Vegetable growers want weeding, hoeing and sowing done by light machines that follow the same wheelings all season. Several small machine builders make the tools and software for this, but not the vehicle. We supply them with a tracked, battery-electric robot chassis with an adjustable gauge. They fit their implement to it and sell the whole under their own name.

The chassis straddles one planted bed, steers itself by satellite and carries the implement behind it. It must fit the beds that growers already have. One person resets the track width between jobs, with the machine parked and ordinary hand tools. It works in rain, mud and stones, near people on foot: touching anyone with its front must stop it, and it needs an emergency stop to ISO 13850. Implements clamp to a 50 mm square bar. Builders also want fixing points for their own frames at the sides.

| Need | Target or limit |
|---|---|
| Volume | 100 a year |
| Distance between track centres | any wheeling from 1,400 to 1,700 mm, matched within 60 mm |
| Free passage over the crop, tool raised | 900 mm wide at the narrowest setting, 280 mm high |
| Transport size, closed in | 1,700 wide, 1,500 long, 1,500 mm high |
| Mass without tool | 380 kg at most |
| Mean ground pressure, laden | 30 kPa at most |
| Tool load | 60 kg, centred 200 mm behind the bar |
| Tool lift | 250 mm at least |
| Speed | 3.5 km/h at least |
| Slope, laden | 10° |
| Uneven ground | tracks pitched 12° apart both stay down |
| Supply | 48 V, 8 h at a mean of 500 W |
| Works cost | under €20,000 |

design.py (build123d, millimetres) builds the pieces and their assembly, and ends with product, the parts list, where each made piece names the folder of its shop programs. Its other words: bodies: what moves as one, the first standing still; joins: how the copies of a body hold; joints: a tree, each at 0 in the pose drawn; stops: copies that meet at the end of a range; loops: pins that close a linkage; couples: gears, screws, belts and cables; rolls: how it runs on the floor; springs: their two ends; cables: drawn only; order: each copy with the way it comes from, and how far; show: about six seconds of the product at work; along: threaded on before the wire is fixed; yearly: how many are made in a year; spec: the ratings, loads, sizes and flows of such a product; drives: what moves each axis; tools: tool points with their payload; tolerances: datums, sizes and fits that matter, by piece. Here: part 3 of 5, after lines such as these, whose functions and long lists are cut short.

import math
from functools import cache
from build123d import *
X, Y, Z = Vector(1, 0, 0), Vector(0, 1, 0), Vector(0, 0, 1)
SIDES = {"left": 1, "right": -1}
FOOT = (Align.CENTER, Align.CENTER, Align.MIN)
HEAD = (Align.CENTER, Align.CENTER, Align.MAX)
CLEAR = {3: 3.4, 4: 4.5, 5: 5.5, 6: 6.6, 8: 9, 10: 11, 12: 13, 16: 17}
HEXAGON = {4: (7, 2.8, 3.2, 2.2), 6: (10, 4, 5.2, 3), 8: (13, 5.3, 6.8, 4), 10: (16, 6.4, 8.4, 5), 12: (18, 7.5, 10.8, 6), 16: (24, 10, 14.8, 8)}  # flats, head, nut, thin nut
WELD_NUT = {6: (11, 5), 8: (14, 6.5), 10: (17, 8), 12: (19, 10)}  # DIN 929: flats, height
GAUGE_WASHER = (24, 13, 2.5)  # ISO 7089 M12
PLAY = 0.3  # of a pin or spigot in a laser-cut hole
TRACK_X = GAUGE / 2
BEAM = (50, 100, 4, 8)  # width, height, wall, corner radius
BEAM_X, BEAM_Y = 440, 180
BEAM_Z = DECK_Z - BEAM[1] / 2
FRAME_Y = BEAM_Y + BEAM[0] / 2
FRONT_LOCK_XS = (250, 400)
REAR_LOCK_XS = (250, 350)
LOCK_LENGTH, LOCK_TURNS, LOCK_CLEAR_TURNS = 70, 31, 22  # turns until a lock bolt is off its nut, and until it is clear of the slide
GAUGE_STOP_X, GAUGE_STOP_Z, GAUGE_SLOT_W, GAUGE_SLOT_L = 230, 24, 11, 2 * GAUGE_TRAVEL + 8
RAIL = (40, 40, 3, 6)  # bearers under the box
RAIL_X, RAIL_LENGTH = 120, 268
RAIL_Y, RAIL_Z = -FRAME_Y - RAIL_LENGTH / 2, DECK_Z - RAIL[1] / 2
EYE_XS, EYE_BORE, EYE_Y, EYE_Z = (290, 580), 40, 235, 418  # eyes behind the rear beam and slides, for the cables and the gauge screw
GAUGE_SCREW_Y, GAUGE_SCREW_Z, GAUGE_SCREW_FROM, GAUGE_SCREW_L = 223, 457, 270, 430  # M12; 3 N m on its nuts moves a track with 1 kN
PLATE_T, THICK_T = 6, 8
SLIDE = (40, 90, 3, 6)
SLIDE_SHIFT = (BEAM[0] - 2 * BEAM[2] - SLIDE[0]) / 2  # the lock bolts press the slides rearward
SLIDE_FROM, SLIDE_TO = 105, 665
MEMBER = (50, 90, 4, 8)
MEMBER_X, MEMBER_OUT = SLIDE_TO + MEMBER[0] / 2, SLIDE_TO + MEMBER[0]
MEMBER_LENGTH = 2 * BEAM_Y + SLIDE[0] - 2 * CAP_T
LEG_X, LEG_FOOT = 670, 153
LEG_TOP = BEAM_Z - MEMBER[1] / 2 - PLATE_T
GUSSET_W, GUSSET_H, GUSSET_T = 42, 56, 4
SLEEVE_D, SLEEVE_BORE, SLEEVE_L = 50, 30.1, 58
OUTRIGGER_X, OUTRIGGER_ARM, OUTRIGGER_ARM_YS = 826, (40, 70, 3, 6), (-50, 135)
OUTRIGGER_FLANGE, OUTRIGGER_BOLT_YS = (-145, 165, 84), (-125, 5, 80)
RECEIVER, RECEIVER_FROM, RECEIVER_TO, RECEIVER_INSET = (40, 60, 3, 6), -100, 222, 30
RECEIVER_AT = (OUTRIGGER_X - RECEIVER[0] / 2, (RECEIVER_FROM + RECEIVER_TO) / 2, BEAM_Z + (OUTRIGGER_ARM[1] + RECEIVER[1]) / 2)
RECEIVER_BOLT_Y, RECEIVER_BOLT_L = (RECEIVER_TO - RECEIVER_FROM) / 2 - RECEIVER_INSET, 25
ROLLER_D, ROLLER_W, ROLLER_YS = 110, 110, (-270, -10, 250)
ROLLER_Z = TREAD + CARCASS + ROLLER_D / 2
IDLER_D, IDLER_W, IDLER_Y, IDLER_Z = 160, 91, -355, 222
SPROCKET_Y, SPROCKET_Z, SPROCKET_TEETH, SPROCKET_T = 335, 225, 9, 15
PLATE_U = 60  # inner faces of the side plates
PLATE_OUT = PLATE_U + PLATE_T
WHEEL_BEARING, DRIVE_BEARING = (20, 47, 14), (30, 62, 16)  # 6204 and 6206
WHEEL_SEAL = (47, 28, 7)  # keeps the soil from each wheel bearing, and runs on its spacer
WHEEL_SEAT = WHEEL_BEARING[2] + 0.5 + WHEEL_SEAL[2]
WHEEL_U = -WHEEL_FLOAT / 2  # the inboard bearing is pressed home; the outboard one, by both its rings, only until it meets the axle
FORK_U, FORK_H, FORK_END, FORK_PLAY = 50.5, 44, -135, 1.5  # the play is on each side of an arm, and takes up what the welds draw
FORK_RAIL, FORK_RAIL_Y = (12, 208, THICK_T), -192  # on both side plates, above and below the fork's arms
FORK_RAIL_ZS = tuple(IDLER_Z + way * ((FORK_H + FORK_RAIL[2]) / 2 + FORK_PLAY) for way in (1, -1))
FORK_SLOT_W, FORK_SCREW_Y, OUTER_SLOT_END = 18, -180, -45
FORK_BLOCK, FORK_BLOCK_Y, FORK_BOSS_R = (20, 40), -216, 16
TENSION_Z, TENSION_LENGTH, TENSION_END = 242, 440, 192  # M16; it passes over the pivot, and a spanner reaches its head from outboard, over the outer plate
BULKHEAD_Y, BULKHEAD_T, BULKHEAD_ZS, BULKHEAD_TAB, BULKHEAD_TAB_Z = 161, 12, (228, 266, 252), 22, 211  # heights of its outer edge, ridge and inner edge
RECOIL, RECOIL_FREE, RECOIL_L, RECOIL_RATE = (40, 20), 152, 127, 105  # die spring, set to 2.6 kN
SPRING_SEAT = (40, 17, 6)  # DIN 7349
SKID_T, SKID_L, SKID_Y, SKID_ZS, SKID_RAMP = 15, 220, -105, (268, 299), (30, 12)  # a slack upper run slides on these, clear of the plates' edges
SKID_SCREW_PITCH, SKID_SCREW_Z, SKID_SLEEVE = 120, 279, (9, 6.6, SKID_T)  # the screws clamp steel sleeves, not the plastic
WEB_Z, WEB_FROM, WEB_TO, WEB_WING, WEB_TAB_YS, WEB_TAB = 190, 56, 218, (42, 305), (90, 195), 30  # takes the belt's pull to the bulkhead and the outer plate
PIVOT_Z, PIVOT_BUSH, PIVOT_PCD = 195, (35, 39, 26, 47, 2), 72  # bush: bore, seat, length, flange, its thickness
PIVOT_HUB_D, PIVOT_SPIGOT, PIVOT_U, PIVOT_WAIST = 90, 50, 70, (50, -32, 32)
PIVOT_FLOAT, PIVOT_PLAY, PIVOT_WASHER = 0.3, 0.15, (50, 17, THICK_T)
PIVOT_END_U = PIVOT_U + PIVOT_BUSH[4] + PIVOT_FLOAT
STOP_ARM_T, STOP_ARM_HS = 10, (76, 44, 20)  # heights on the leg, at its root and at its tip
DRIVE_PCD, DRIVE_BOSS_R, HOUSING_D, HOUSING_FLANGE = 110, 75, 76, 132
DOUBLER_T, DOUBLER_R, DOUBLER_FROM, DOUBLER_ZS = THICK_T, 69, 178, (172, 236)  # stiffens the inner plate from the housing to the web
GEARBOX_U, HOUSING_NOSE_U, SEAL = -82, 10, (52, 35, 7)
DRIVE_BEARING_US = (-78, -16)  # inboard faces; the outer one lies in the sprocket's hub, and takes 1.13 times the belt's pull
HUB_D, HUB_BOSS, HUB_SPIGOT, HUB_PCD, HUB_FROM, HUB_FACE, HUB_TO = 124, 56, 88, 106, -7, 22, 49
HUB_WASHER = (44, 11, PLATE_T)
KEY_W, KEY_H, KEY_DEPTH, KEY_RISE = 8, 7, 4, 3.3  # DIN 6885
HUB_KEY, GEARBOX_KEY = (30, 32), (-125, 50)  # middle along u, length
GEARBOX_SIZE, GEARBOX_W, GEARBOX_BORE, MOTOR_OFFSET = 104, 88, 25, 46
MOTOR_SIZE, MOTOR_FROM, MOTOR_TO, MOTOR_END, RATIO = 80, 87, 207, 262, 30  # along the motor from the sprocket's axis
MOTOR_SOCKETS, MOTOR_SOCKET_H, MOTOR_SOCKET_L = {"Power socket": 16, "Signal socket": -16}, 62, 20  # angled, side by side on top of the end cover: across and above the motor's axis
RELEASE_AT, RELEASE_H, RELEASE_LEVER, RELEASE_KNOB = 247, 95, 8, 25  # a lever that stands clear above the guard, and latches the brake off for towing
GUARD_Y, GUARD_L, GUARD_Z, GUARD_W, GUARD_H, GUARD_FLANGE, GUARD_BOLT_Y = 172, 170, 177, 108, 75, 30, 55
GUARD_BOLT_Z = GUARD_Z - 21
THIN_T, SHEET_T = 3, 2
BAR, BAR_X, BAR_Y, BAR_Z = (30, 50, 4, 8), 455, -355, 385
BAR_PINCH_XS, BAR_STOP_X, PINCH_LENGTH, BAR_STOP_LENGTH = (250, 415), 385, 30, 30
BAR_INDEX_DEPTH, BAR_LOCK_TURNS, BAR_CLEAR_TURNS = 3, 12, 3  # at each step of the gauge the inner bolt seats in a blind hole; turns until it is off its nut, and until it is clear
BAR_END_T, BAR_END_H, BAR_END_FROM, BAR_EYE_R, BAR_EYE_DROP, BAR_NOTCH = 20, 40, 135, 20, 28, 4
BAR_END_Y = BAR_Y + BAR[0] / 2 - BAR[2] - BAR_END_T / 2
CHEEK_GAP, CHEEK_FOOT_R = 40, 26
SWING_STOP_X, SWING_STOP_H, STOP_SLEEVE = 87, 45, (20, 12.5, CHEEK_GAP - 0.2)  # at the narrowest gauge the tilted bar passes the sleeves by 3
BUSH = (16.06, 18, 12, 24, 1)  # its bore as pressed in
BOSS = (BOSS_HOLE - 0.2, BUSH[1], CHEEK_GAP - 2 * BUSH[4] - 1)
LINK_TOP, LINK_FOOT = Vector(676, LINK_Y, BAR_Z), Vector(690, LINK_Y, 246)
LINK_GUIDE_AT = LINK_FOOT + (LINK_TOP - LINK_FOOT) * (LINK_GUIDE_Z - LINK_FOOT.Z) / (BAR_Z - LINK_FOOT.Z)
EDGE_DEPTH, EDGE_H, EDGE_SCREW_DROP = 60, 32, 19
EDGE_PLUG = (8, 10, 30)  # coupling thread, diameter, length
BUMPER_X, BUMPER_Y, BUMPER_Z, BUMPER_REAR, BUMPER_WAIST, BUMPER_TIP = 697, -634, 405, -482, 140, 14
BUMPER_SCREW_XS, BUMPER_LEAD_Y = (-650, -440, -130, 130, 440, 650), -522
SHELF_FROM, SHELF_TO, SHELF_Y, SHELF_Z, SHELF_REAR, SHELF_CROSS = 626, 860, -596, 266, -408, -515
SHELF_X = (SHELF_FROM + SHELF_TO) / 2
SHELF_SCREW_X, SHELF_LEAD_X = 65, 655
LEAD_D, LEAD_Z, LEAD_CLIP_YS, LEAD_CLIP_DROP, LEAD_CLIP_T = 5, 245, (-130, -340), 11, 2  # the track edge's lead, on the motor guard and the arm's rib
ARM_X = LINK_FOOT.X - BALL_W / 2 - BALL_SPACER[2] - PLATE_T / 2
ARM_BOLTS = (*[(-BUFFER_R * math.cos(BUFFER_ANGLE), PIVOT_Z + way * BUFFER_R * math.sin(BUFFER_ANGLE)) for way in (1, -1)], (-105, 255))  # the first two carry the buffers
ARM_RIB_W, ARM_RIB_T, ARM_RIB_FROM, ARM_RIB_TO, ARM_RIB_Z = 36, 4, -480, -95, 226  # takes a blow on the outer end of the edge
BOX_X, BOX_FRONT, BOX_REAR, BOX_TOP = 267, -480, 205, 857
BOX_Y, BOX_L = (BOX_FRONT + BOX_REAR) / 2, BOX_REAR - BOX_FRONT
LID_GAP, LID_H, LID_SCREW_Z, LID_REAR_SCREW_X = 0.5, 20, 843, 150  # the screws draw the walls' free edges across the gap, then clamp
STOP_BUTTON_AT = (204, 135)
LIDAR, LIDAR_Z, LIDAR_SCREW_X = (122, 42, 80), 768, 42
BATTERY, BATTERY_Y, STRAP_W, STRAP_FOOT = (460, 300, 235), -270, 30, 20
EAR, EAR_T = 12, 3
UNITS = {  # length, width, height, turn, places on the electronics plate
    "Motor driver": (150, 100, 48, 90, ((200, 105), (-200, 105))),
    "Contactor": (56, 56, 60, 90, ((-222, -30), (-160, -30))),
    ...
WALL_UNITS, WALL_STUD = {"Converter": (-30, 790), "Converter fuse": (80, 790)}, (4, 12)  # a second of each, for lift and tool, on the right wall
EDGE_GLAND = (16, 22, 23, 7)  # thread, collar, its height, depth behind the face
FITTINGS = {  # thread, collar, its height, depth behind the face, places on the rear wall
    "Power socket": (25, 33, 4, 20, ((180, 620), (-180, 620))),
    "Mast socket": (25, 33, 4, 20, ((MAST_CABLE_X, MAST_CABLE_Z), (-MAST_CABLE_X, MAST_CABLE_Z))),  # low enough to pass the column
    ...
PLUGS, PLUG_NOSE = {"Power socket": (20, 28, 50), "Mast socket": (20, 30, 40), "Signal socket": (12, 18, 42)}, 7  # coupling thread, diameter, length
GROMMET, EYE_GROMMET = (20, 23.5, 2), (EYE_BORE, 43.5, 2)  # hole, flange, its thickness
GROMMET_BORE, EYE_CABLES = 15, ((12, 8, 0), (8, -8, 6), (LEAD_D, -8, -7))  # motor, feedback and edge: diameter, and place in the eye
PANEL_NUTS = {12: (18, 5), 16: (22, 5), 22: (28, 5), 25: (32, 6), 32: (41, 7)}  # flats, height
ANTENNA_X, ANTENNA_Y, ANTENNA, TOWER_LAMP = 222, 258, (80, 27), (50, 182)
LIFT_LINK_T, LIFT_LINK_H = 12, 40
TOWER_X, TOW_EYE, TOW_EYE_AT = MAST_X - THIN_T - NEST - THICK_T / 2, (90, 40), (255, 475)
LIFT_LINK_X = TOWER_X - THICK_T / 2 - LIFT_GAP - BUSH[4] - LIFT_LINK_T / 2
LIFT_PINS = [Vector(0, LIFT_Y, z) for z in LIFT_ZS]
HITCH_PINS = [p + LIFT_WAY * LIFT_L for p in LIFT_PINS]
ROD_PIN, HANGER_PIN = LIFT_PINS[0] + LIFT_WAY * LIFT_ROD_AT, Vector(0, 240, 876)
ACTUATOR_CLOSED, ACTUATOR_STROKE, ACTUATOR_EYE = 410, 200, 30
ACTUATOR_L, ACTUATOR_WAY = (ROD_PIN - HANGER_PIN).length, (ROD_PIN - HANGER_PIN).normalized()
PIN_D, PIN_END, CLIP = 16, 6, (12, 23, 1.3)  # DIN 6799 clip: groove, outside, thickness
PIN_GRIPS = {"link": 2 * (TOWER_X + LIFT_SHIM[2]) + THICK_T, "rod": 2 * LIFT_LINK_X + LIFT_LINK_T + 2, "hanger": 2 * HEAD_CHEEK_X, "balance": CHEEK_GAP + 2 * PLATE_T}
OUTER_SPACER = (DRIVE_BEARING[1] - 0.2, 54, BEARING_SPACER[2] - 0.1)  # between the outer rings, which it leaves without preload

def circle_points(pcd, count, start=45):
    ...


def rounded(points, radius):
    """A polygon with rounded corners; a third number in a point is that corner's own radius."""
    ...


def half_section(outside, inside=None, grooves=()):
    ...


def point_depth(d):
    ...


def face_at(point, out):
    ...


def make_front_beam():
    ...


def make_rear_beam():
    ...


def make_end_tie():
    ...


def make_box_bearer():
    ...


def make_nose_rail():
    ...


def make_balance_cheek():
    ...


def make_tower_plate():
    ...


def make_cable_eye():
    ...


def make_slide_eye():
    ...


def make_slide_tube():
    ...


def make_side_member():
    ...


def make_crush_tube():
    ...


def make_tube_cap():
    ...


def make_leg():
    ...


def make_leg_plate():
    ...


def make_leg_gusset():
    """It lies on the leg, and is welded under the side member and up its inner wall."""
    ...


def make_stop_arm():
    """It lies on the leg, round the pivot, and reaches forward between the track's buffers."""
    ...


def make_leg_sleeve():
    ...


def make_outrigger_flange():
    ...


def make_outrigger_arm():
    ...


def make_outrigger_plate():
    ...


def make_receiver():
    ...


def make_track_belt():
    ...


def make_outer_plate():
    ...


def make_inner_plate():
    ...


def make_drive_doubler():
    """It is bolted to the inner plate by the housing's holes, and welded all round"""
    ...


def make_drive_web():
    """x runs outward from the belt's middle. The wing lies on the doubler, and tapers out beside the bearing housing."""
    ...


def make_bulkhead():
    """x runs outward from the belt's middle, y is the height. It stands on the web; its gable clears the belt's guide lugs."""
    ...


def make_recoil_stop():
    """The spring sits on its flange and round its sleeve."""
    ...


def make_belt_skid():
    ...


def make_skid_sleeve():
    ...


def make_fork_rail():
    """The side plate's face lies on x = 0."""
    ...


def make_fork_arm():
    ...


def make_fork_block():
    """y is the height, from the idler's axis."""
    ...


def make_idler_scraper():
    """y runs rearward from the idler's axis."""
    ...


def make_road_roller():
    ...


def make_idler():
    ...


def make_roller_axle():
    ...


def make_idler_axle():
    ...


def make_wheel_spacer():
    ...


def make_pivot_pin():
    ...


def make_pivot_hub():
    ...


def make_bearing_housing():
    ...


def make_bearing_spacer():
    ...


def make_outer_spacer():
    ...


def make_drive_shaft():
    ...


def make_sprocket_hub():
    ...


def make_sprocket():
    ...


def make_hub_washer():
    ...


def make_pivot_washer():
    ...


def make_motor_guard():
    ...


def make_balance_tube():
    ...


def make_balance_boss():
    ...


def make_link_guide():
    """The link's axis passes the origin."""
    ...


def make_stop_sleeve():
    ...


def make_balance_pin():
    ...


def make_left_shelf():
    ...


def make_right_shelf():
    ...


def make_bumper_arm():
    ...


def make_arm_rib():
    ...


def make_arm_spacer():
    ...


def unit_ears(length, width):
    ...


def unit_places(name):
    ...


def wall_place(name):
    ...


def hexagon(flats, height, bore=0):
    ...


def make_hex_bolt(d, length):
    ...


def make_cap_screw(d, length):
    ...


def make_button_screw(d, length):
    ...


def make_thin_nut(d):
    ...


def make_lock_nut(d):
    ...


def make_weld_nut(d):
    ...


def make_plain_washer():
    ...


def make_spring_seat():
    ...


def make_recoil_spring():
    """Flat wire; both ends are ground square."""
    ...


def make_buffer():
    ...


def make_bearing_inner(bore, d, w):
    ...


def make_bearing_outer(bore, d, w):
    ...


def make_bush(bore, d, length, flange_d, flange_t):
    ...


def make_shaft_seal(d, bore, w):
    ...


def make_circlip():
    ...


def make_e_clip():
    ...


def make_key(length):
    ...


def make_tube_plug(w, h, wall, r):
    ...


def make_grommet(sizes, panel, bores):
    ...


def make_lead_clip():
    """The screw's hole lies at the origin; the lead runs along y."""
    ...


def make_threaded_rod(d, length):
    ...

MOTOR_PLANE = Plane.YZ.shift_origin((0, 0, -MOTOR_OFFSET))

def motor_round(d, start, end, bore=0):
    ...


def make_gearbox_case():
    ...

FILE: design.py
def make_gearbox_output():
    with BuildPart() as output:
        revolve(Plane.XZ * rounded([(GEARBOX_BORE / 2, -2), (14, -2), (14, -5), (21, -5), (21, -62), (30, -62), (30, -56), (44, -60), (44, -73), (21, -73), (21, 4.5 - GEARBOX_W), (GEARBOX_BORE / 2, 4.5 - GEARBOX_W)], 0), Axis.Z)
        Box(GEARBOX_BORE / 2 + KEY_RISE, KEY_W, GEARBOX_W, align=(Align.MAX, Align.CENTER, Align.MAX), mode=Mode.SUBTRACT)
    return output.part


def make_motor_stator():
    with BuildPart() as stator:
        with BuildSketch(MOTOR_PLANE.offset(MOTOR_FROM)):
            RectangleRounded(MOTOR_SIZE, MOTOR_SIZE, 14)
        extrude(amount=MOTOR_TO - MOTOR_FROM)
        add(motor_round(46, MOTOR_FROM + 14, MOTOR_TO - 14), mode=Mode.SUBTRACT)
        add(motor_round(19.1, MOTOR_FROM, MOTOR_TO), mode=Mode.SUBTRACT)
    return stator.part


def make_motor_rotor():
    """Pinion, shaft, magnets, brake disc and code wheel; (along the motor, radius)."""
    a, b = MOTOR_FROM, MOTOR_TO
    outline = [(30, 0), (30, 9), (44, 13), (46, 15), (a - 1, 15), (a - 1, 9.5), (a + 18, 9.5), (a + 18, 22.5), (b - 18, 22.5), (b - 18, 9.5), (b + 0.3, 9.5), (b + 0.3, 27), (b + 6, 27), (b + 6, 7), (b + 38, 7), (b + 38, 14), (b + 40, 14), (b + 40, 0)]
    with BuildPart() as rotor:
        revolve(Plane.XY.offset(-MOTOR_OFFSET) * rounded(outline, 0), Axis(MOTOR_PLANE.origin, X))
    return rotor.part


def make_motor_brake():
    with BuildPart() as brake:
        add(motor_round(70, MOTOR_TO, MOTOR_TO + 33, 15))
        add(motor_round(56, MOTOR_TO, MOTOR_TO + 6.2), mode=Mode.SUBTRACT)
    return brake.part


def make_motor_encoder():
    with BuildPart() as encoder:
        add(motor_round(44, MOTOR_TO + 33, MOTOR_TO + 47))
        add(motor_round(30, MOTOR_TO + 33, MOTOR_TO + 41), mode=Mode.SUBTRACT)
    return encoder.part


def socket_mouth(name):
    return Vector(MOTOR_TO + 1, -MOTOR_SOCKET_H, MOTOR_SOCKETS[name] - MOTOR_OFFSET)


def make_motor_cover():
    """It is set with -y up on both sides of the robot; its sockets face the gearbox."""
    top = Plane.XZ.shift_origin((0, 0, -MOTOR_OFFSET))
    with BuildPart() as cover:
        with BuildSketch(MOTOR_PLANE.offset(MOTOR_TO)):
            RectangleRounded(MOTOR_SIZE, MOTOR_SIZE, 14)
        extrude(amount=MOTOR_END - MOTOR_TO)
        fillet(cover.edges().group_by(Axis.X)[-1], 5)
        for name, across in MOTOR_SOCKETS.items():
            thread, d, _ = PLUGS[name]
            with BuildSketch(top):
                with Locations((socket_mouth(name).X + MOTOR_SOCKET_L / 2, across)):
                    Circle(d / 3 - 1)
            extrude(amount=MOTOR_SOCKET_H)
            with Locations(face_at(socket_mouth(name), -X)):
                Cylinder(d / 2, MOTOR_SOCKET_L, align=HEAD)
                Hole(thread / 2, PLUG_NOSE + 2)
        with BuildSketch(top):
            with Locations((RELEASE_AT, 0)):
                Circle(RELEASE_LEVER / 2)
        extrude(amount=RELEASE_H)
        with Locations((RELEASE_AT, -RELEASE_H, -MOTOR_OFFSET)):
            Sphere(RELEASE_KNOB / 2)
        add(motor_round(74, MOTOR_TO, MOTOR_END - 4), mode=Mode.SUBTRACT)
    return cover.part


ACTUATOR_MOTOR_OFF, ACTUATOR_MOTOR_D, ACTUATOR_GEAR = 54, 56, (20, 70)
ACTUATOR_GLAND_D, ACTUATOR_GLAND_OFF, ACTUATOR_GLAND_AT = 16, 98, sum(ACTUATOR_GEAR) / 2  # on the back of the gear case: its mouth from the axis, and from the pin


def make_actuator_housing():
    """The rear pin lies along y at the origin, the rod points to +z."""
    low, high = ACTUATOR_GEAR
    with BuildPart() as housing:
        with BuildSketch(Plane.XY.offset(low)):
            with Locations((-ACTUATOR_MOTOR_OFF / 2, 0)):
                SlotCenterToCenter(ACTUATOR_MOTOR_OFF, ACTUATOR_MOTOR_D + 4)
        extrude(amount=high - low)
        with BuildSketch(Plane.YZ):
            with Locations((0, ACTUATOR_GLAND_AT)):
                Circle(ACTUATOR_GLAND_D / 2)
        extrude(amount=-ACTUATOR_GLAND_OFF)
        Box(ACTUATOR_EYE, ACTUATOR_EYE, low, align=FOOT)
        Cylinder(ACTUATOR_EYE / 2, ACTUATOR_EYE, rotation=(90, 0, 0))
        Cylinder(PIN_D / 2 + 0.1, ACTUATOR_EYE, rotation=(90, 0, 0), mode=Mode.SUBTRACT)
        with Locations((0, 0, high)):
            Cylinder(21, ACTUATOR_CLOSED - high - 32, align=FOOT)
            Cylinder(ACTUATOR_EYE / 2 + 0.1, ACTUATOR_CLOSED, align=FOOT, mode=Mode.SUBTRACT)
    return housing.part


def make_actuator_motor():
    with BuildPart() as motor:
        with Locations((-ACTUATOR_MOTOR_OFF, 0, ACTUATOR_GEAR[1])):
            Cylinder(ACTUATOR_MOTOR_D / 2, 115, align=FOOT)
        fillet(motor.edges().group_by(Axis.Z)[-1], 4)
    return motor.part


def make_actuator_rod():
    with BuildPart() as rod:
        with Locations((0, 0, 18)):
            Cylinder(ACTUATOR_EYE / 2, ACTUATOR_CLOSED - ACTUATOR_GEAR[1] + 18, align=HEAD)
        chamfer(rod.edges().group_by(Axis.Z)[-1], 2)
        Cylinder(PIN_D / 2 + 0.1, ACTUATOR_EYE, rotation=(90, 0, 0), mode=Mode.SUBTRACT)
    return rod.part


def safety_edge(length, screw_xs, socket_xs):
    """Rail and rubber nose; the rail's back lies on y = 0, its top on z = 0."""
    nose = [(0, 0, 0), (-14, 0, 0), (-15, -2, 0), (-38, -2, 14), (-EDGE_DEPTH - 6, -22, 9), (-46, -EDGE_H, 12), (0, -EDGE_H, 0)]
    with BuildPart() as edge:
        extrude(Plane.YZ * rounded(nose, 0), length / 2, both=True)
        with BuildSketch(Plane.XZ):
            for d, xs in ((5, screw_xs), (EDGE_PLUG[0], socket_xs)):
                with Locations(*[(x, -EDGE_SCREW_DROP) for x in xs]):
                    Circle(d / 2)
        extrude(amount=10, mode=Mode.SUBTRACT)
    return edge.part


MAIN_EDGE_HOLES = BUMPER_SCREW_XS, (0,)
TRACK_EDGE_HOLES = (-SHELF_SCREW_X, SHELF_SCREW_X), (SHELF_LEAD_X - SHELF_X, SHELF_X - SHELF_LEAD_X)  # a socket at each end, so that it serves on either side


def make_main_edge():
    return safety_edge(2 * BUMPER_X, *MAIN_EDGE_HOLES)


def make_track_edge():
    return safety_edge(SHELF_TO - SHELF_FROM, *TRACK_EDGE_HOLES)


def make_lidar():
    """Its back lies on z = 0; the socket passes the wall."""
    with BuildPart() as lidar:
        with BuildSketch():
            RectangleRounded(*LIDAR[:2], 5)
        extrude(amount=LIDAR[2])
        with BuildSketch(Plane.XY.offset(LIDAR[2])):
            RectangleRounded(LIDAR[0] - 14, LIDAR[1] - 10, 4)
        extrude(amount=-1.5, mode=Mode.SUBTRACT)
        Cylinder(8, 14, align=HEAD)
        with GridLocations(2 * LIDAR_SCREW_X, 0, 2, 1):
            Cylinder(5 / 2, 11, align=FOOT, mode=Mode.SUBTRACT)
    return lidar.part


BATTERY_POSTS = ((-190, 110), (190, 110), (0, 110))  # plus, minus, data


def make_battery():
    with BuildPart() as battery:
        Box(*BATTERY, align=FOOT)
        fillet(battery.edges(), 5)
        with Locations(*[(x, y, BATTERY[2]) for x, y in BATTERY_POSTS]):
            Cylinder(12, 14, align=FOOT)
    return battery.part


PORT_H = 8
PORTS = {  # sockets and terminals on top of each unit, along its length
    "Motor driver": ("plus", "minus", "safe", "phases", "feedback", "can", "can out"),
    "Contactor": ("in", "coil", "out"),
    "Main fuse": ("in", "out"),
    "Converter fuse": ("in", "out"),
    "Charge fuse": ("in", "out"),
    "Logic fuses": ("in", "relay", "computer"),
    "Precharge resistor": ("in", "out"),
    "Brake chopper": ("plus", "minus"),
    "Safety relay": ("coils", "radio", "supply", "enable", "drives", "lidar", "edges", "charge", "buttons"),
    "Converter": ("plus", "minus", "out"),
    "Computer": ("can", "supply", "lidar", "radio", "receiver", "aerial"),
    "Satellite receiver": ("right", "data", "left"),
    "Radio receiver": ("aerial", "data", "stop"),
}


def port_xs(name):
    count = len(PORTS[name])
    return {port: UNITS[name][0] * ((k + 0.5) / count - 0.5) * 0.9 for k, port in enumerate(PORTS[name])}


def make_unit(name):
    length, width, height = UNITS[name][:3]
    with BuildPart() as unit:
        with BuildSketch():
            RectangleRounded(length + 2 * EAR, width, 5)
            with Locations(*unit_ears(length, width)):
                Circle(CLEAR[4] / 2, mode=Mode.SUBTRACT)
        extrude(amount=EAR_T)
        with BuildSketch():
            RectangleRounded(length, width - 1, width / 2 - 1 if length == width else 3)
        extrude(amount=height)
        if width > 70:  # cooling fins on both sides of the terminals
            with Locations(*[(0, way * y, height) for way in (1, -1) for y in range(17, width // 2 - 4, 8)]):
                Box(length, 4, 20, mode=Mode.SUBTRACT)
        with Locations(*[(x, 0, height) for x in port_xs(name).values()]):
            Cylinder(min(7, 0.4 * length / len(PORTS[name])), PORT_H, align=FOOT)
    return unit.part


def make_fitting(name):
    """A socket or switch for a round hole; its collar lies on z = 0."""
    thread, collar, high, deep = FITTINGS[name][:4]
    with BuildPart() as fitting:
        Cylinder(thread / 2, deep, align=HEAD)
        if name in PLUGS:
            add(hexagon(collar - 3, high))
            with Locations((0, 0, high)):
                Hole(PLUGS[name][0] / 2, PLUG_NOSE + 2)
        elif name == "Isolator":
            Cylinder(collar / 2, high / 2, align=FOOT)
            Box(collar - 6, 12, high, align=FOOT)
        else:
            Cylinder(collar / 2, high / 2, align=FOOT)
            Cylinder(collar / 2 - 3, high, align=FOOT)
    return fitting.part


def make_plug(thread, d, length):
    """A keyed cable plug; its coupling ring seats on z = 0."""
    with BuildPart() as plug:
        Cylinder(0.42 * d, length, align=FOOT)
        fillet(plug.edges().sort_by(Axis.Z)[-1], 0.1 * d)
        Cylinder(d / 2, length / 3, align=FOOT)
        Cylinder(thread / 2, PLUG_NOSE, align=HEAD)
    return plug.part


def make_edge_gland():
    thread, collar, high, deep = EDGE_GLAND
    with BuildPart() as gland:
        Cylinder(thread / 2, deep, align=HEAD)
        add(hexagon(collar - 3, 6))
        Cylinder(collar / 2 - 2, high, align=FOOT)
        fillet(gland.edges().sort_by(Axis.Z)[-1], 3)
        Hole(thread * 0.3, high)
    return gland.part


def make_panel_nut(d):
    return hexagon(*PANEL_NUTS[d], d)


STUD_L = 14


def make_antenna():
    d, h = ANTENNA
    with BuildPart() as antenna:
        Cone(d / 2, d / 2 - 6, h, align=FOOT)
        fillet(antenna.edges().sort_by(Axis.Z)[-1], 10)
        Cylinder(8, STUD_L, align=HEAD)
    return antenna.part


def make_aerial():
    with BuildPart() as aerial:
        Cylinder(7, 16, align=FOOT)
        fillet(aerial.edges().sort_by(Axis.Z)[-1], 4)
        Cylinder(3, STUD_L, align=HEAD)
    return aerial.part


LAMP_BASE_H = 16


def make_lamp_base():
    with BuildPart() as base:
        Cylinder(TOWER_LAMP[0] / 2, LAMP_BASE_H, align=FOOT)
        Cylinder(11, STUD_L, align=HEAD)
    return base.part


def make_lamp_tiers():
    d, h = TOWER_LAMP
    tier = (h - LAMP_BASE_H - 6) / 4
    with BuildPart() as tiers:
        revolve(half_section((LAMP_BASE_H, (d, h)), None, [(d - 3, LAMP_BASE_H + k * tier - 1, LAMP_BASE_H + k * tier + 1) for k in range(1, 5)]), Axis.Z)
    return tiers.part


# ================================================================ catalogue units
ROD_END_FEMALE_D = 12  # bore in the ball (H7)
ROD_END_FEMALE_TH = 12  # thread
ROD_END_FEMALE_B = 16  # ball width
ROD_END_FEMALE_C = 12  # eye width
ROD_END_FEMALE_HEAD = 30  # eye diameter

ROD_END_FEMALE_BALL = 22.23  # ball diameter
ROD_END_FEMALE_H = 50  # ball's centre to the end of the shank
ROD_END_FEMALE_TL = 22  # thread length
ROD_END_FEMALE_NECK = 17.5  # shank diameter
ROD_END_FEMALE_AF = 19  # hexagon across flats
ROD_END_FEMALE_HEX = 6.5  # hexagon length


def make_rod_end_female_body():
    with BuildPart() as body:
        with Locations(Location((0, 0, 0), (90, 0, 0))):
            Cylinder(ROD_END_FEMALE_HEAD / 2, ROD_END_FEMALE_C)
        fillet(body.edges().filter_by(GeomType.CIRCLE), ROD_END_FEMALE_C * 0.15)
        with Locations((0, 0, -ROD_END_FEMALE_H)):
            Cylinder(ROD_END_FEMALE_NECK / 2, ROD_END_FEMALE_H - ROD_END_FEMALE_BALL / 4 - ROD_END_FEMALE_HEAD / 4, align=(Align.CENTER, Align.CENTER, Align.MIN))
        with BuildSketch(Plane.XY.offset(-ROD_END_FEMALE_H)):
            RegularPolygon(ROD_END_FEMALE_AF / 2, 6, major_radius=False)
        extrude(amount=ROD_END_FEMALE_HEX)
        with Locations((0, 0, -ROD_END_FEMALE_H)):
            Cylinder(ROD_END_FEMALE_TH / 2, ROD_END_FEMALE_TL, align=(Align.CENTER, Align.CENTER, Align.MIN), mode=Mode.SUBTRACT)  # tapped
        with Locations(Location((0, ROD_END_FEMALE_C / 2, 0), (90, 0, 0)), Location((0, -ROD_END_FEMALE_C / 2, 0), (90, 0, 0))):
            Cylinder(ROD_END_FEMALE_BALL * 0.35 + ROD_END_FEMALE_HEAD * 0.15, ROD_END_FEMALE_C * 0.1, mode=Mode.SUBTRACT)  # the race lies a little below the eye's faces
        Sphere(ROD_END_FEMALE_BALL / 2 + 0.03, mode=Mode.SUBTRACT)
    return body.part


def make_rod_end_female_ball():
    with BuildPart() as ball:
        Sphere(ROD_END_FEMALE_BALL / 2)
        Box(ROD_END_FEMALE_BALL, ROD_END_FEMALE_B, ROD_END_FEMALE_BALL, mode=Mode.INTERSECT)
        with Locations(Location((0, 0, 0), (90, 0, 0))):
            Cylinder(ROD_END_FEMALE_D / 2, ROD_END_FEMALE_B, mode=Mode.SUBTRACT)
    return ball.part


EMERGENCY_STOP_D = 22  # threaded body in the hole
EMERGENCY_STOP_COLLAR = 29.5  # collar diameter
EMERGENCY_STOP_COLLAR_H = 11  # collar height
EMERGENCY_STOP_HEAD = 30  # mushroom head diameter
EMERGENCY_STOP_HEAD_H = 19  # head height
EMERGENCY_STOP_RISE = 39  # head's top above the panel, without a key
EMERGENCY_STOP_TRAVEL = 5  # travel to the latch
EMERGENCY_STOP_KEY_D = 0  # lock barrel in the head, 0 for twist release
EMERGENCY_STOP_PANEL = 2  # panel thickness that it is drawn for
EMERGENCY_STOP_MAX_PANEL = 5  # thickest panel
EMERGENCY_STOP_NUT = 29  # fixing ring diameter
EMERGENCY_STOP_NUT_H = 6  # fixing ring height
EMERGENCY_STOP_DEEP = 47  # depth behind the panel's front, without solder tabs
EMERGENCY_STOP_BLOCK_W = 10  # width of one contact block
EMERGENCY_STOP_BLOCK_L = 38  # length of the contact blocks
EMERGENCY_STOP_BLOCKS = 2  # contact blocks side by side
EMERGENCY_STOP_SCREW = 5.5  # head of a terminal screw, turned from behind (0: solder tabs)
EMERGENCY_STOP_TERM_W = 0  # solder tab's width (0: screw terminals)
EMERGENCY_STOP_TERM_T = 0  # solder tab's thickness
EMERGENCY_STOP_TERM_L = 0  # solder tab's length


def make_emergency_stop_body():
    with BuildPart() as body:
        Cylinder(EMERGENCY_STOP_COLLAR / 2, EMERGENCY_STOP_COLLAR_H, align=(Align.CENTER, Align.CENTER, Align.MIN))
        fillet(body.edges().group_by(Axis.Z)[-1], 1.2)
        Cylinder(EMERGENCY_STOP_D / 2, EMERGENCY_STOP_MAX_PANEL + EMERGENCY_STOP_NUT_H + 2, rotation=(180, 0, 0), align=(Align.CENTER, Align.CENTER, Align.MIN))
        with Locations((0, 0, EMERGENCY_STOP_COLLAR_H)):
            Cylinder(0.41 * EMERGENCY_STOP_D + 0.15, 2 * EMERGENCY_STOP_TRAVEL + 2, mode=Mode.SUBTRACT)  # the head's stem slides here
    return body.part


def make_emergency_stop_head():
    with BuildPart() as head:
        with Locations((0, 0, EMERGENCY_STOP_RISE - EMERGENCY_STOP_HEAD_H / 2)):
            Cylinder(EMERGENCY_STOP_HEAD / 2, EMERGENCY_STOP_HEAD_H)
        fillet(head.edges().group_by(Axis.Z)[-1], 0.5 * EMERGENCY_STOP_HEAD_H)
        fillet(head.edges().group_by(Axis.Z)[0], 1.5)
        with Locations((0, 0, EMERGENCY_STOP_COLLAR_H - 0.8)):
            Cylinder(0.41 * EMERGENCY_STOP_D, EMERGENCY_STOP_RISE - EMERGENCY_STOP_COLLAR_H - 2, align=(Align.CENTER, Align.CENTER, Align.MIN))
        if EMERGENCY_STOP_KEY_D:
            with Locations((0, 0, EMERGENCY_STOP_RISE - 1)):
                Cylinder(EMERGENCY_STOP_KEY_D / 2, 5, align=(Align.CENTER, Align.CENTER, Align.MIN))
            with Locations((0, 0, EMERGENCY_STOP_RISE + 4)):
                Box(2, 0.55 * EMERGENCY_STOP_KEY_D, 6, mode=Mode.SUBTRACT)  # keyway
        else:
            with BuildSketch(Plane.XY.offset(EMERGENCY_STOP_RISE)):  # arrows that show the way to turn
                for a in (0, 120, 240):
                    SlotArc(CenterArc((0, 0), 0.19 * EMERGENCY_STOP_HEAD, a, 60), 0.035 * EMERGENCY_STOP_HEAD)
                    with Locations(Location((0.19 * EMERGENCY_STOP_HEAD * math.cos(math.radians(a)), 0.19 * EMERGENCY_STOP_HEAD * math.sin(math.radians(a)), 0), (0, 0, a + 30))):
                        RegularPolygon(0.07 * EMERGENCY_STOP_HEAD, 3)
            extrude(amount=-0.7, mode=Mode.SUBTRACT)
    return head.part


def make_emergency_stop_nut():
    with BuildPart() as nut:
        with Locations((0, 0, -EMERGENCY_STOP_PANEL - EMERGENCY_STOP_NUT_H / 2)):
            Cylinder(EMERGENCY_STOP_NUT / 2, EMERGENCY_STOP_NUT_H)
            with PolarLocations(EMERGENCY_STOP_NUT / 2, 12):
                Cylinder(0.05 * EMERGENCY_STOP_NUT, EMERGENCY_STOP_NUT_H, mode=Mode.SUBTRACT)
            Cylinder(EMERGENCY_STOP_D / 2, EMERGENCY_STOP_NUT_H, mode=Mode.SUBTRACT)
    return nut.part


def make_emergency_stop_contacts():
    top = -EMERGENCY_STOP_MAX_PANEL - EMERGENCY_STOP_NUT_H - 2
    with BuildPart() as contacts:
        with Locations((0, 0, top - 3)):
            Box(EMERGENCY_STOP_COLLAR, EMERGENCY_STOP_COLLAR, 6)  # coupling on the body's end
        fillet(contacts.edges().filter_by(Axis.Z), 2)
        with Locations((0, 0, (top - 6 - EMERGENCY_STOP_DEEP) / 2)):
            with GridLocations(EMERGENCY_STOP_BLOCK_W, 0, EMERGENCY_STOP_BLOCKS, 1):
                Box(EMERGENCY_STOP_BLOCK_W - 0.3, EMERGENCY_STOP_BLOCK_L, EMERGENCY_STOP_DEEP + top - 6)
        if EMERGENCY_STOP_SCREW:
            with GridLocations(EMERGENCY_STOP_BLOCK_W, EMERGENCY_STOP_BLOCK_L, EMERGENCY_STOP_BLOCKS, 2):
                with Locations((0, 0, 8 - EMERGENCY_STOP_DEEP)):
                    Box(4.5, 12, 4.5, mode=Mode.SUBTRACT)  # the wire goes in at the block's end
            with GridLocations(EMERGENCY_STOP_BLOCK_W, EMERGENCY_STOP_BLOCK_L - 10, EMERGENCY_STOP_BLOCKS, 2):
                with Locations((0, 0, -EMERGENCY_STOP_DEEP)):
                    Cylinder(EMERGENCY_STOP_SCREW / 2 + 0.5, 6, mode=Mode.SUBTRACT)
                with Locations((0, 0, 2.2 - EMERGENCY_STOP_DEEP)):
                    Cylinder(EMERGENCY_STOP_SCREW / 2, 2.4)  # terminal screw, sunk
                with Locations((0, 0, 1 - EMERGENCY_STOP_DEEP)):
                    Box(EMERGENCY_STOP_SCREW, 1, 1.6, mode=Mode.SUBTRACT)
        else:
            with Locations((0, 0, -EMERGENCY_STOP_DEEP - EMERGENCY_STOP_TERM_L / 2)):
                with GridLocations(EMERGENCY_STOP_BLOCK_W, EMERGENCY_STOP_BLOCK_L - 1.6 * EMERGENCY_STOP_TERM_W, EMERGENCY_STOP_BLOCKS, 2):
                    Box(EMERGENCY_STOP_TERM_W, EMERGENCY_STOP_TERM_T, EMERGENCY_STOP_TERM_L)
    return contacts.part


FLANGE_NUT_D = 6  # thread, major diameter
FLANGE_NUT_S = 10  # across flats
FLANGE_NUT_M = 6  # height with the flange
FLANGE_NUT_DC = 14.2  # flange diameter
FLANGE_NUT_EDGE = 1.2  # flange thickness at its edge
FLANGE_NUT_TEETH = 24  # teeth under the flange
FLANGE_NUT_TOOTH = 0.3  # depth of the teeth at the edge


def make_flange_nut_nut():
    up = (Align.CENTER, Align.CENTER, Align.MIN)
    with BuildPart() as nut:
        with BuildSketch():
            RegularPolygon(FLANGE_NUT_S / 2, 6, major_radius=False)
        extrude(amount=FLANGE_NUT_M)
        Cone(0.475 * FLANGE_NUT_S + 1.732 * FLANGE_NUT_M, 0.475 * FLANGE_NUT_S, FLANGE_NUT_M, align=up, mode=Mode.INTERSECT)  # takes the top corners off
        Cylinder(FLANGE_NUT_DC / 2, FLANGE_NUT_EDGE, align=up)
        with Locations((0, 0, FLANGE_NUT_EDGE)):
            Cone(FLANGE_NUT_DC / 2, FLANGE_NUT_S / 2, 0.22 * (FLANGE_NUT_DC - FLANGE_NUT_S), align=up)  # the flange slopes up to the flats
        Cylinder(FLANGE_NUT_D / 2, FLANGE_NUT_M, align=up, mode=Mode.SUBTRACT)
        Cone(0.55 * FLANGE_NUT_D, 0.5 * FLANGE_NUT_D, 0.05 * FLANGE_NUT_D, align=up, mode=Mode.SUBTRACT)
    # one gap between teeth: steep on the side that bites when the nut turns loose
    with BuildPart() as gap:
        for r in (0.3 * FLANGE_NUT_DC, 0.55 * FLANGE_NUT_DC):
            wide = 5.6 * r / FLANGE_NUT_TEETH
            with BuildSketch(Plane.YZ.offset(r)):
                Polygon((0, -0.01), (wide, -0.01), (0, 2 * FLANGE_NUT_TOOTH * r / FLANGE_NUT_DC), align=None)
        loft()
    with BuildPart() as cut:
        add(nut.part)
        with PolarLocations(0, FLANGE_NUT_TEETH):
            add(gap.part, mode=Mode.SUBTRACT)
    return cut.part


# ================================================================ placing


def place(point, z=Z, x=None):
    z = Vector(z)
    return Plane(origin=point, z_dir=z, x_dir=x or (Y if abs(z.X) > 0.5 else X)).location


def put(part, points, z=Z, x=None):
    return [place(p, z, x) * part for p in points]


def mirrored(v, side):
    v = Vector(v)
    return Vector(side * v.X, v.Y, v.Z)


def pair(part, points, z=Z, x=None):
    """Copies at the points on the left, then their mirror images on the right; a point may bring its own z and x."""
    spots = [p if isinstance(p, list) else [p, z, x] for p in points]
    return [place(mirrored(p, s), mirrored(pz, s), px and mirrored(px, s)) * part for s in SIDES.values() for p, pz, px in spots]


def twin(part, points, z=X, x=Y):
    """Copies on both sides that lie the same way."""
    return [place(mirrored(p, s), z, x) * part for s in SIDES.values() for p in points]


def track(u, y=0, z=0):
    return Vector(TRACK_X + u, y, z)


def both_ends(u, y, z, middle=0):
    """On a track's cross axis: the inboard end facing in, then the outboard end facing out."""
    return [[track(middle - u, y, z), -X, None], [track(middle + u, y, z), X, None]]


def drive(u, dy=0, dz=0):
    return track(u, SPROCKET_Y + dy, SPROCKET_Z + dz)


EYES = [Vector(x, EYE_Y, EYE_Z) for x in EYE_XS]
GAUGE_SCREW_AT = Vector(EYE_XS[0], GAUGE_SCREW_Y, GAUGE_SCREW_Z)
WHEELS = [(y, ROLLER_Z, ROLLER_W) for y in ROLLER_YS] + [(IDLER_Y, IDLER_Z, IDLER_W)]
WHEEL_BEARINGS = [end for y, z, w in WHEELS for end in both_ends(w / 2 - WHEEL_SEAT, y, z)]
LOCKS = [(x, -FRAME_Y) for x in FRONT_LOCK_XS] + [(x, BEAM_Y - BEAM[0] / 2) for x in REAR_LOCK_XS]
LOCK_HEAD = BEAM[0] - BEAM[2] - SLIDE[2] - LOCK_LENGTH
BAR_FACE = BAR_Y - BAR[0] / 2
PINCH_HEAD = BAR_END_Y - BAR_END_T / 2 - PINCH_LENGTH
BAR_LOCK_SINK = BAR_INDEX_DEPTH + point_depth(CLEAR[10] - 10)
BAR_STOP_HEAD = BAR_Z + BAR_END_H / 2 - BAR_NOTCH + 1 + BAR_STOP_LENGTH
GAUGE_STOPS = [Vector(s * GAUGE_STOP_X, BEAM[0] / 2 - BEAM_Y, BEAM_Z - s * GAUGE_STOP_Z) for s in SIDES.values()]
CHEEK_FACE = BAR_Y - CHEEK_GAP / 2 - PLATE_T
SPRING_FOOT = track(0, BULKHEAD_Y - BULKHEAD_T / 2, TENSION_Z)
SPRING_TOP = SPRING_FOOT - Y * RECOIL_L
RAIL_PLACES = [[track(side * PLATE_U, FORK_RAIL_Y, z), Z, X * side] for side in (-1, 1) for z in FORK_RAIL_ZS]
SKID_SCREWS = [[track(side * (PLATE_U - SKID_T), SKID_Y + way * SKID_SCREW_PITCH / 2, SKID_SCREW_Z), -X * side, None] for side in (-1, 1) for way in (-1, 1)]
MOTOR_COVERS = [place(mirrored(drive(GEARBOX_U - MOTOR_OFFSET), s) + X * MOTOR_OFFSET, X, -Y) for s in SIDES.values()]
GUARD_CLIP = track(-PLATE_OUT - GUARD_W, GUARD_Y, LEAD_Z - LEAD_CLIP_DROP)
RIB_CLIPS = [Vector(SHELF_LEAD_X - LEAD_CLIP_DROP, y, ARM_RIB_Z + ARM_RIB_T / 2) for y in LEAD_CLIP_YS]
EDGE_SOCKET, TRACK_EDGE_SOCKET = Vector(0, BUMPER_Y, BUMPER_Z - EDGE_SCREW_DROP), Vector(SHELF_LEAD_X, SHELF_Y, SHELF_Z - EDGE_SCREW_DROP)
LINK_WAY = (LINK_TOP - LINK_FOOT).normalized()
LINK_ACROSS = Y.cross(LINK_WAY)
RECEIVER_TOPS = [Vector(RECEIVER_AT) + Y * way * RECEIVER_BOLT_Y + Z * RECEIVER[1] / 2 for way in (-1, 1)]
LID_SCREWS = [[(BOX_X, BOX_Y, LID_SCREW_Z), X], [(LID_REAR_SCREW_X, BOX_REAR, LID_SCREW_Z), Y]]
STOP_AT = Vector(*STOP_BUTTON_AT, BOX_TOP)
LIFT_BUSH_X = LIFT_LINK_X + LIFT_LINK_T / 2
PINS = [(p, "link") for p in LIFT_PINS + HITCH_PINS] + [(ROD_PIN, "rod"), (HANGER_PIN, "hanger")]
ACTUATOR_ACROSS = X.cross(ACTUATOR_WAY) * -1


def on_rear_wall(name, depth=0):
    return [(x, BOX_REAR - depth, z) for x, z in FITTINGS[name][4]]


def on_motors(name):
    return [(cover * Pos(socket_mouth(name))).position for cover in MOTOR_COVERS if name in MOTOR_SOCKETS]


def all_places(name):
    return unit_places(name) + ([wall_place(name)] if name in WALL_UNITS else [])


def units(name):
    unit = make_unit(name)
    return [spot * unit for spot in all_places(name)]


def fittings(name):
    return put(make_fitting(name), on_rear_wall(name), Y)


def fitting_nuts(name):
    return put(make_panel_nut(FITTINGS[name][0]), on_rear_wall(name, SHEET_T), -Y)


def plugs(name):
    return put(make_plug(*PLUGS[name]), on_rear_wall(name, -FITTINGS[name][2]) + on_motors(name), Y)


def beside_eye(off):
    """On the gauge screw, so far from each face of the frame's eye."""
    return [[GAUGE_SCREW_AT + way * (PLATE_T / 2 + 0.1 + off), way, None] for way in (-X, X)]


def pins(part, kind):
    return put(part, [p for p, k in PINS if k == kind], X)


def gear_motors(part):
    return pair(part, [drive(GEARBOX_U)], X, -Y)


if __name__ == "__main__":
    assembly = Compound(children=[
        Location((0, -BEAM_Y, BEAM_Z)) * make_front_beam(),  # Front beam-1
        Location((0, BEAM_Y, BEAM_Z)) * make_rear_beam(),  # Rear beam-1
        *twin(make_end_tie(), [(BEAM_X - BEAM[0] / 2, 0, BEAM_Z)], Z, X),  # End tie
        *twin(make_box_bearer(), [(RAIL_X, 0, RAIL_Z)], Z, X),  # Box bearer
        *twin(make_nose_rail(), [(RAIL_X, RAIL_Y, RAIL_Z)], Z, X),  # Nose rail
        *pair(make_tube_plug(*RAIL), [(RAIL_X, -FRAME_Y - RAIL_LENGTH, RAIL_Z)], -Y),  # Rail plug
        *put(make_balance_cheek(), [(0, BAR_Y + way * (CHEEK_GAP + PLATE_T) / 2, BAR_Z) for way in (-1, 1)], -Y),  # Balance cheek
        *twin(make_tower_plate(), [(TOWER_X, 0, 0)]),  # Tower plate
        *twin(make_cable_eye(), [(EYE_XS[0], 0, 0)]),  # Cable eye
        *twin(make_slide_eye(), [(EYE_XS[1], 0, 0)]),  # Slide eye
        *put(make_grommet(EYE_GROMMET, PLATE_T, EYE_CABLES), [mirrored(p, s) + X * PLATE_T / 2 for s in SIDES.values() for p in EYES], X),  # Eye grommet
        *pair(make_threaded_rod(12, GAUGE_SCREW_L), [(GAUGE_SCREW_FROM + GAUGE_SCREW_L, GAUGE_SCREW_Y, GAUGE_SCREW_Z)], X),  # Gauge screw
        *pair(make_plain_washer(), beside_eye(0)),  # Gauge screw washer
        *pair(make_thin_nut(12), [end for k in (0, 1) for end in beside_eye(GAUGE_WASHER[2] + k * HEXAGON[12][3])]),  # Gauge screw nut, thread lock
        *pair(make_weld_nut(12), [(EYE_XS[1] - PLATE_T / 2, GAUGE_SCREW_Y, GAUGE_SCREW_Z)], -X),  # Slide weld nut
        *pair(make_weld_nut(12), [(x, y, BEAM_Z) for x, y in LOCKS], -Y),  # Gauge weld nut
        *pair(make_hex_bolt(12, LOCK_LENGTH), [(x, y + LOCK_HEAD, BEAM_Z) for x, y in LOCKS], -Y),  # Gauge lock bolt
        *pair(make_thin_nut(12), [(x, y - WELD_NUT[12][1], BEAM_Z) for x, y in LOCKS], -Y),  # Gauge jam nut
        *put(make_weld_nut(8), GAUGE_STOPS, Y),  # Gauge stop weld nut
        *put(make_cap_screw(8, 16), [p + Y * WELD_NUT[8][1] for p in GAUGE_STOPS], Y),  # Gauge stop screw, thread lock

        *[place((s * SLIDE_FROM, way * BEAM_Y + SLIDE_SHIFT, BEAM_Z), Z * s, X * s) * make_slide_tube() for s in SIDES.values() for way in (-1, 1)],  # Slide tube
        *twin(make_side_member(), [(MEMBER_X, SLIDE_SHIFT, BEAM_Z)], Z, X),  # Side member
        *pair(make_crush_tube(), [(SLIDE_TO, y, BEAM_Z) for y in OUTRIGGER_BOLT_YS], X),  # Crush tube
        *pair(make_tube_cap(), [*[[(MEMBER_X, SLIDE_SHIFT + way * MEMBER_LENGTH / 2, BEAM_Z), Y * way, X] for way in (-1, 1)], (LEG_X, 0, LEG_FOOT)], -Z),  # Tube cap
        *twin(make_leg_plate(), [((LEG_X - MEMBER[0] / 2 + MEMBER_OUT) / 2, 0, LEG_TOP)], Z, X),  # Leg plate
        *twin(make_leg(), [(LEG_X, 0, PIVOT_Z)], Z, X),  # Leg
        *[place((0, way * (MEMBER[1] + GUSSET_T) / 2, 0), -Y * s, X * s) * make_leg_gusset() for s in SIDES.values() for way in (-1, 1)],  # Leg gusset
        *twin(make_stop_arm(), [(LEG_X + (MEMBER[0] + STOP_ARM_T) / 2, 0, PIVOT_Z)]),  # Stop arm
        *pair(make_leg_sleeve(), [(LEG_X - SLEEVE_L / 2, 0, PIVOT_Z)], X),  # Leg sleeve
        *pair(make_pivot_pin(), [track(0, 0, PIVOT_Z)], X),  # Pivot pin
        *pair(make_pivot_washer(), [[(LEG_X - SLEEVE_L / 2, 0, PIVOT_Z), -X, None], track(PIVOT_END_U, 0, PIVOT_Z)], X),  # Pivot washer
        *pair(make_hex_bolt(16, 40), [[(LEG_X - SLEEVE_L / 2 - PIVOT_WASHER[2], 0, PIVOT_Z), -X, None], track(PIVOT_END_U + PIVOT_WASHER[2], 0, PIVOT_Z)], X),  # Pivot bolt, thread lock
        *twin(make_outrigger_flange(), [(MEMBER_OUT + PLATE_T / 2, 0, BEAM_Z)]),  # Outrigger flange
        *twin(make_outrigger_arm(), [((MEMBER_OUT + OUTRIGGER_X) / 2, y, BEAM_Z) for y in OUTRIGGER_ARM_YS], Z, X),  # Outrigger arm
        *twin(make_outrigger_plate(), [(OUTRIGGER_X - PLATE_T / 2, sum(OUTRIGGER_ARM_YS) / 2, BEAM_Z)]),  # Outrigger plate
        *twin(make_receiver(), [RECEIVER_AT], Z, X),  # Receiver
        *pair(make_weld_nut(10), RECEIVER_TOPS),  # Receiver weld nut
        *pair(make_hex_bolt(10, RECEIVER_BOLT_L), [p + Z * WELD_NUT[10][1] for p in RECEIVER_TOPS]),  # Receiver bolt
        *pair(make_hex_bolt(10, 70), [(SLIDE_TO, y, BEAM_Z) for y in OUTRIGGER_BOLT_YS], -X),  # Outrigger bolt
        *pair(make_lock_nut(10), [(MEMBER_OUT + PLATE_T, y, BEAM_Z) for y in OUTRIGGER_BOLT_YS], X),  # Outrigger nut

        *twin(make_inner_plate(), [track(-PLATE_U - PLATE_T / 2)]),  # Inner plate
        *twin(make_drive_doubler(), [track(DOUBLER_T / 2 - PLATE_U)]),  # Drive doubler
        *[place((s * TRACK_X, 0, WEB_Z), Z * s, X * s) * make_drive_web() for s in SIDES.values()],  # Drive web
        *twin(make_outer_plate(), [track(PLATE_U + PLATE_T / 2)]),  # Outer plate
        *twin(make_track_belt(), [track(0)]),  # Track belt
        *pair(make_pivot_hub(), [track(0, 0, PIVOT_Z)], X),  # Pivot hub
        *pair(make_bush(*PIVOT_BUSH), both_ends(PIVOT_U, 0, PIVOT_Z)),  # Pivot bush
        *pair(make_hex_bolt(8, 20), [both_ends(PLATE_OUT, y, PIVOT_Z + z)[k] for k in (0, 1) for y, z in circle_points(PIVOT_PCD, 4, 0)]),  # Pivot hub bolt, thread lock
        *pair(make_road_roller(), [track(WHEEL_U, y, ROLLER_Z) for y in ROLLER_YS], X),  # Road roller
        *pair(make_idler(), [track(WHEEL_U, IDLER_Y, IDLER_Z)], X),  # Idler
        *pair(make_roller_axle(), [track(0, y, ROLLER_Z) for y in ROLLER_YS], X),  # Roller axle
        *pair(make_idler_axle(), [track(0, IDLER_Y, IDLER_Z)], X),  # Idler axle
        *pair(make_bearing_inner(*WHEEL_BEARING), WHEEL_BEARINGS),  # Wheel bearing inner
        *pair(make_bearing_outer(*WHEEL_BEARING), WHEEL_BEARINGS),  # Wheel bearing outer
        *pair(make_shaft_seal(*WHEEL_SEAL), [[p, -way, None] for y, z, w in WHEELS for p, way, _ in both_ends(w / 2, y, z, WHEEL_U)]),  # Wheel seal
        *pair(make_wheel_spacer(), [end for y, z, w in WHEELS for end in both_ends(w / 2 - WHEEL_SEAT + WHEEL_BEARING[2], y, z)]),  # Wheel spacer
        *pair(make_hex_bolt(10, 25), [*[end for y in ROLLER_YS for end in both_ends(PLATE_OUT, y, ROLLER_Z)], *both_ends(FORK_U + THICK_T, IDLER_Y, IDLER_Z)]),  # Axle bolt, thread lock
        *twin(make_fork_arm(), [track(way * (FORK_U + THICK_T / 2), IDLER_Y, IDLER_Z) for way in (-1, 1)]),  # Fork arm
        *twin(make_fork_block(), [track(0, FORK_BLOCK_Y, IDLER_Z)], -Y, X),  # Fork block
        *twin(make_idler_scraper(), [track(0, IDLER_Y, IDLER_Z)], Z, X),  # Idler scraper
        *pair(make_fork_rail(), RAIL_PLACES),  # Fork rail
        *twin(make_belt_skid(), [track(side * (PLATE_U - SKID_T / 2), SKID_Y) for side in (-1, 1)]),  # Belt skid
        *pair(make_skid_sleeve(), [[at, -way, None] for at, way, _ in SKID_SCREWS]),  # Skid sleeve
        *pair(make_button_screw(6, 20), SKID_SCREWS),  # Skid screw, thread lock
        *pair(make_cap_screw(8, 8), both_ends(FORK_U + THICK_T, FORK_SCREW_Y, IDLER_Z)),  # Fork screw, thread lock
        *[place((s * TRACK_X, BULKHEAD_Y, 0), -Y * s, X * s) * make_bulkhead() for s in SIDES.values()],  # Bulkhead
        *pair(make_threaded_rod(16, TENSION_LENGTH), [track(0, TENSION_END, TENSION_Z)], Y),  # Tension screw, nylon patch
        *pair(make_thin_nut(16), [SPRING_FOOT + Y * (BULKHEAD_T + SPRING_SEAT[2] + k * HEXAGON[16][3]) for k in (0, 1)], Y),  # Head nut, thread lock
        *pair(make_recoil_spring(), [SPRING_FOOT], -Y),  # Recoil spring
        *pair(make_recoil_stop(), [SPRING_TOP], Y),  # Recoil stop
        *pair(make_spring_seat(), [SPRING_FOOT + Y * BULKHEAD_T], Y),  # Spring seat
        *pair(make_thin_nut(16), [SPRING_TOP - Y * (SPRING_SEAT[2] + k * HEXAGON[16][3]) for k in (0, 1)], -Y),  # Thrust nut

        *pair(make_bearing_housing(), [drive(0)], X),  # Bearing housing
        *pair(make_hex_bolt(10, 25), [drive(DOUBLER_T - PLATE_U, *p) for p in circle_points(DRIVE_PCD, 4, 0)], X),  # Housing bolt, thread lock
        *pair(make_cap_screw(8, 100), [drive(GEARBOX_U - GEARBOX_W, *p) for p in circle_points(DRIVE_PCD, 4)], -X),  # Gearbox bolt, thread lock
        *pair(make_drive_shaft(), [drive(0)], X),  # Drive shaft
        *pair(make_bearing_inner(*DRIVE_BEARING), [drive(u) for u in DRIVE_BEARING_US], X),  # Drive bearing inner
        *pair(make_bearing_outer(*DRIVE_BEARING), [drive(u) for u in DRIVE_BEARING_US], X),  # Drive bearing outer
        *pair(make_bearing_spacer(), [drive(DRIVE_BEARING_US[0] + DRIVE_BEARING[2])], X),  # Bearing spacer
        *pair(make_outer_spacer(), [drive(DRIVE_BEARING_US[1] - OUTER_SPACER[2])], X),  # Outer spacer
        *pair(make_circlip(), [drive(DRIVE_BEARING_US[0])], -X),  # Shaft circlip
        *pair(make_shaft_seal(*SEAL), [drive(HOUSING_NOSE_U)], -X),  # Shaft seal
        *pair(make_key(HUB_KEY[1]), [drive(HUB_KEY[0], DRIVE_BEARING[0] / 2 - KEY_DEPTH)], Y),  # Hub key
        *pair(make_key(GEARBOX_KEY[1]), [drive(GEARBOX_KEY[0], GEARBOX_BORE / 2 - KEY_DEPTH)], Y),  # Gearbox key
        *pair(make_sprocket_hub(), [drive(0)], X),  # Sprocket hub
        *pair(make_sprocket(), [drive(0)], X),  # Sprocket
        *pair(make_hex_bolt(8, 25), [drive(-SPROCKET_T / 2, *p) for p in circle_points(HUB_PCD, 6, 30)], -X),  # Sprocket bolt, thread lock
        *pair(make_hub_washer(), [drive(HUB_TO)], X),  # Hub washer
        *pair(make_hex_bolt(10, 25), [drive(HUB_TO + HUB_WASHER[2])], X),  # Shaft bolt, thread lock
        *gear_motors(make_gearbox_case()),  # Gearbox case
        *gear_motors(make_gearbox_output()),  # Gearbox output
        *gear_motors(make_motor_stator()),  # Motor stator
        *gear_motors(make_motor_rotor()),  # Motor rotor
        *gear_motors(make_motor_brake()),  # Motor brake
        *gear_motors(make_motor_encoder()),  # Motor encoder
        *[spot * make_motor_cover() for spot in MOTOR_COVERS],  # Motor end cover
        *pair(make_motor_guard(), [track(-PLATE_OUT, GUARD_Y, GUARD_Z)], Z, X),  # Motor guard
        *pair(make_hex_bolt(6, 10), [track(-PLATE_OUT - THIN_T, GUARD_Y + way * GUARD_BOLT_Y, GUARD_BOLT_Z) for way in (-1, 1)], -X),  # Guard bolt, thread lock
        *pair(make_lead_clip(), [[GUARD_CLIP, -X, Z], *RIB_CLIPS], Z, X),  # Lead clip
        *pair(make_button_screw(5, 6), [[GUARD_CLIP - X * LEAD_CLIP_T, -X, None], *[p + Z * LEAD_CLIP_T for p in RIB_CLIPS]]),  # Clip screw, thread lock

        *twin(make_bumper_arm(), [(ARM_X, 0, 0)]),  # Bumper arm
        *[place(mirrored(LINK_GUIDE_AT, s), Z * s, X * s) * make_link_guide() for s in SIDES.values()],  # Link guide

        *[place((s * (ARM_X - PLATE_T / 2), 0, ARM_RIB_Z), Z * s, X * s) * make_arm_rib() for s in SIDES.values()],  # Arm rib
        place((SHELF_X, SHELF_Y, SHELF_Z - THIN_T), -Z, -X) * make_left_shelf(),  # Left shelf-1
        place((-SHELF_X, SHELF_Y, SHELF_Z - THIN_T), -Z, -X) * make_right_shelf(),  # Right shelf-1
        *twin(make_track_edge(), [(SHELF_X, SHELF_Y, SHELF_Z)], Z, X),  # Track safety edge
        *put(make_plug(*EDGE_PLUG), [mirrored(TRACK_EDGE_SOCKET, s) for s in SIDES.values()] + [EDGE_SOCKET], Y),  # Edge plug
        *pair(make_cap_screw(5, 10), [(SHELF_X + way * SHELF_SCREW_X, SHELF_Y + THIN_T, SHELF_Z - EDGE_SCREW_DROP) for way in (-1, 1)], Y),  # Track edge screw, thread lock
        *pair(make_arm_spacer(), [track(-PLATE_OUT, y, z) for y, z in ARM_BOLTS], -X),  # Arm spacer
        *pair(make_buffer(), [(ARM_X + PLATE_T / 2, y, z) for y, z in ARM_BOLTS[:2]], X),  # Buffer
        *pair(make_hex_bolt(10, 25), [(ARM_X - PLATE_T / 2, y, z) for y, z in ARM_BOLTS], -X),  # Arm bolt, thread lock

        Location((0, BAR_Y, BAR_Z)) * make_balance_tube(),  # Balance tube-1
        place((0, BAR_Y - BOSS[2] / 2, BAR_Z), Y) * make_balance_boss(),  # Balance boss-1
        *[place((0, BAR_Y + way * BOSS[2] / 2, BAR_Z), Y * way) * make_bush(*BUSH) for way in (-1, 1)],  # Balance bush
        place((0, BAR_Y, BAR_Z), Y) * make_balance_pin(),  # Balance pin-1
        *[place((0, BAR_Y + way * (PIN_GRIPS["balance"] / 2 + PLAY), BAR_Z), Y * way, Z) * make_e_clip() for way in (-1, 1)],  # Balance clip
        *pair(make_stop_sleeve(), [(SWING_STOP_X, BAR_Y - STOP_SLEEVE[2] / 2, BAR_Z + SWING_STOP_H)], Y),  # Stop sleeve
        *pair(make_hex_bolt(12, 70), [(SWING_STOP_X, CHEEK_FACE, BAR_Z + SWING_STOP_H)], -Y),  # Stop bolt
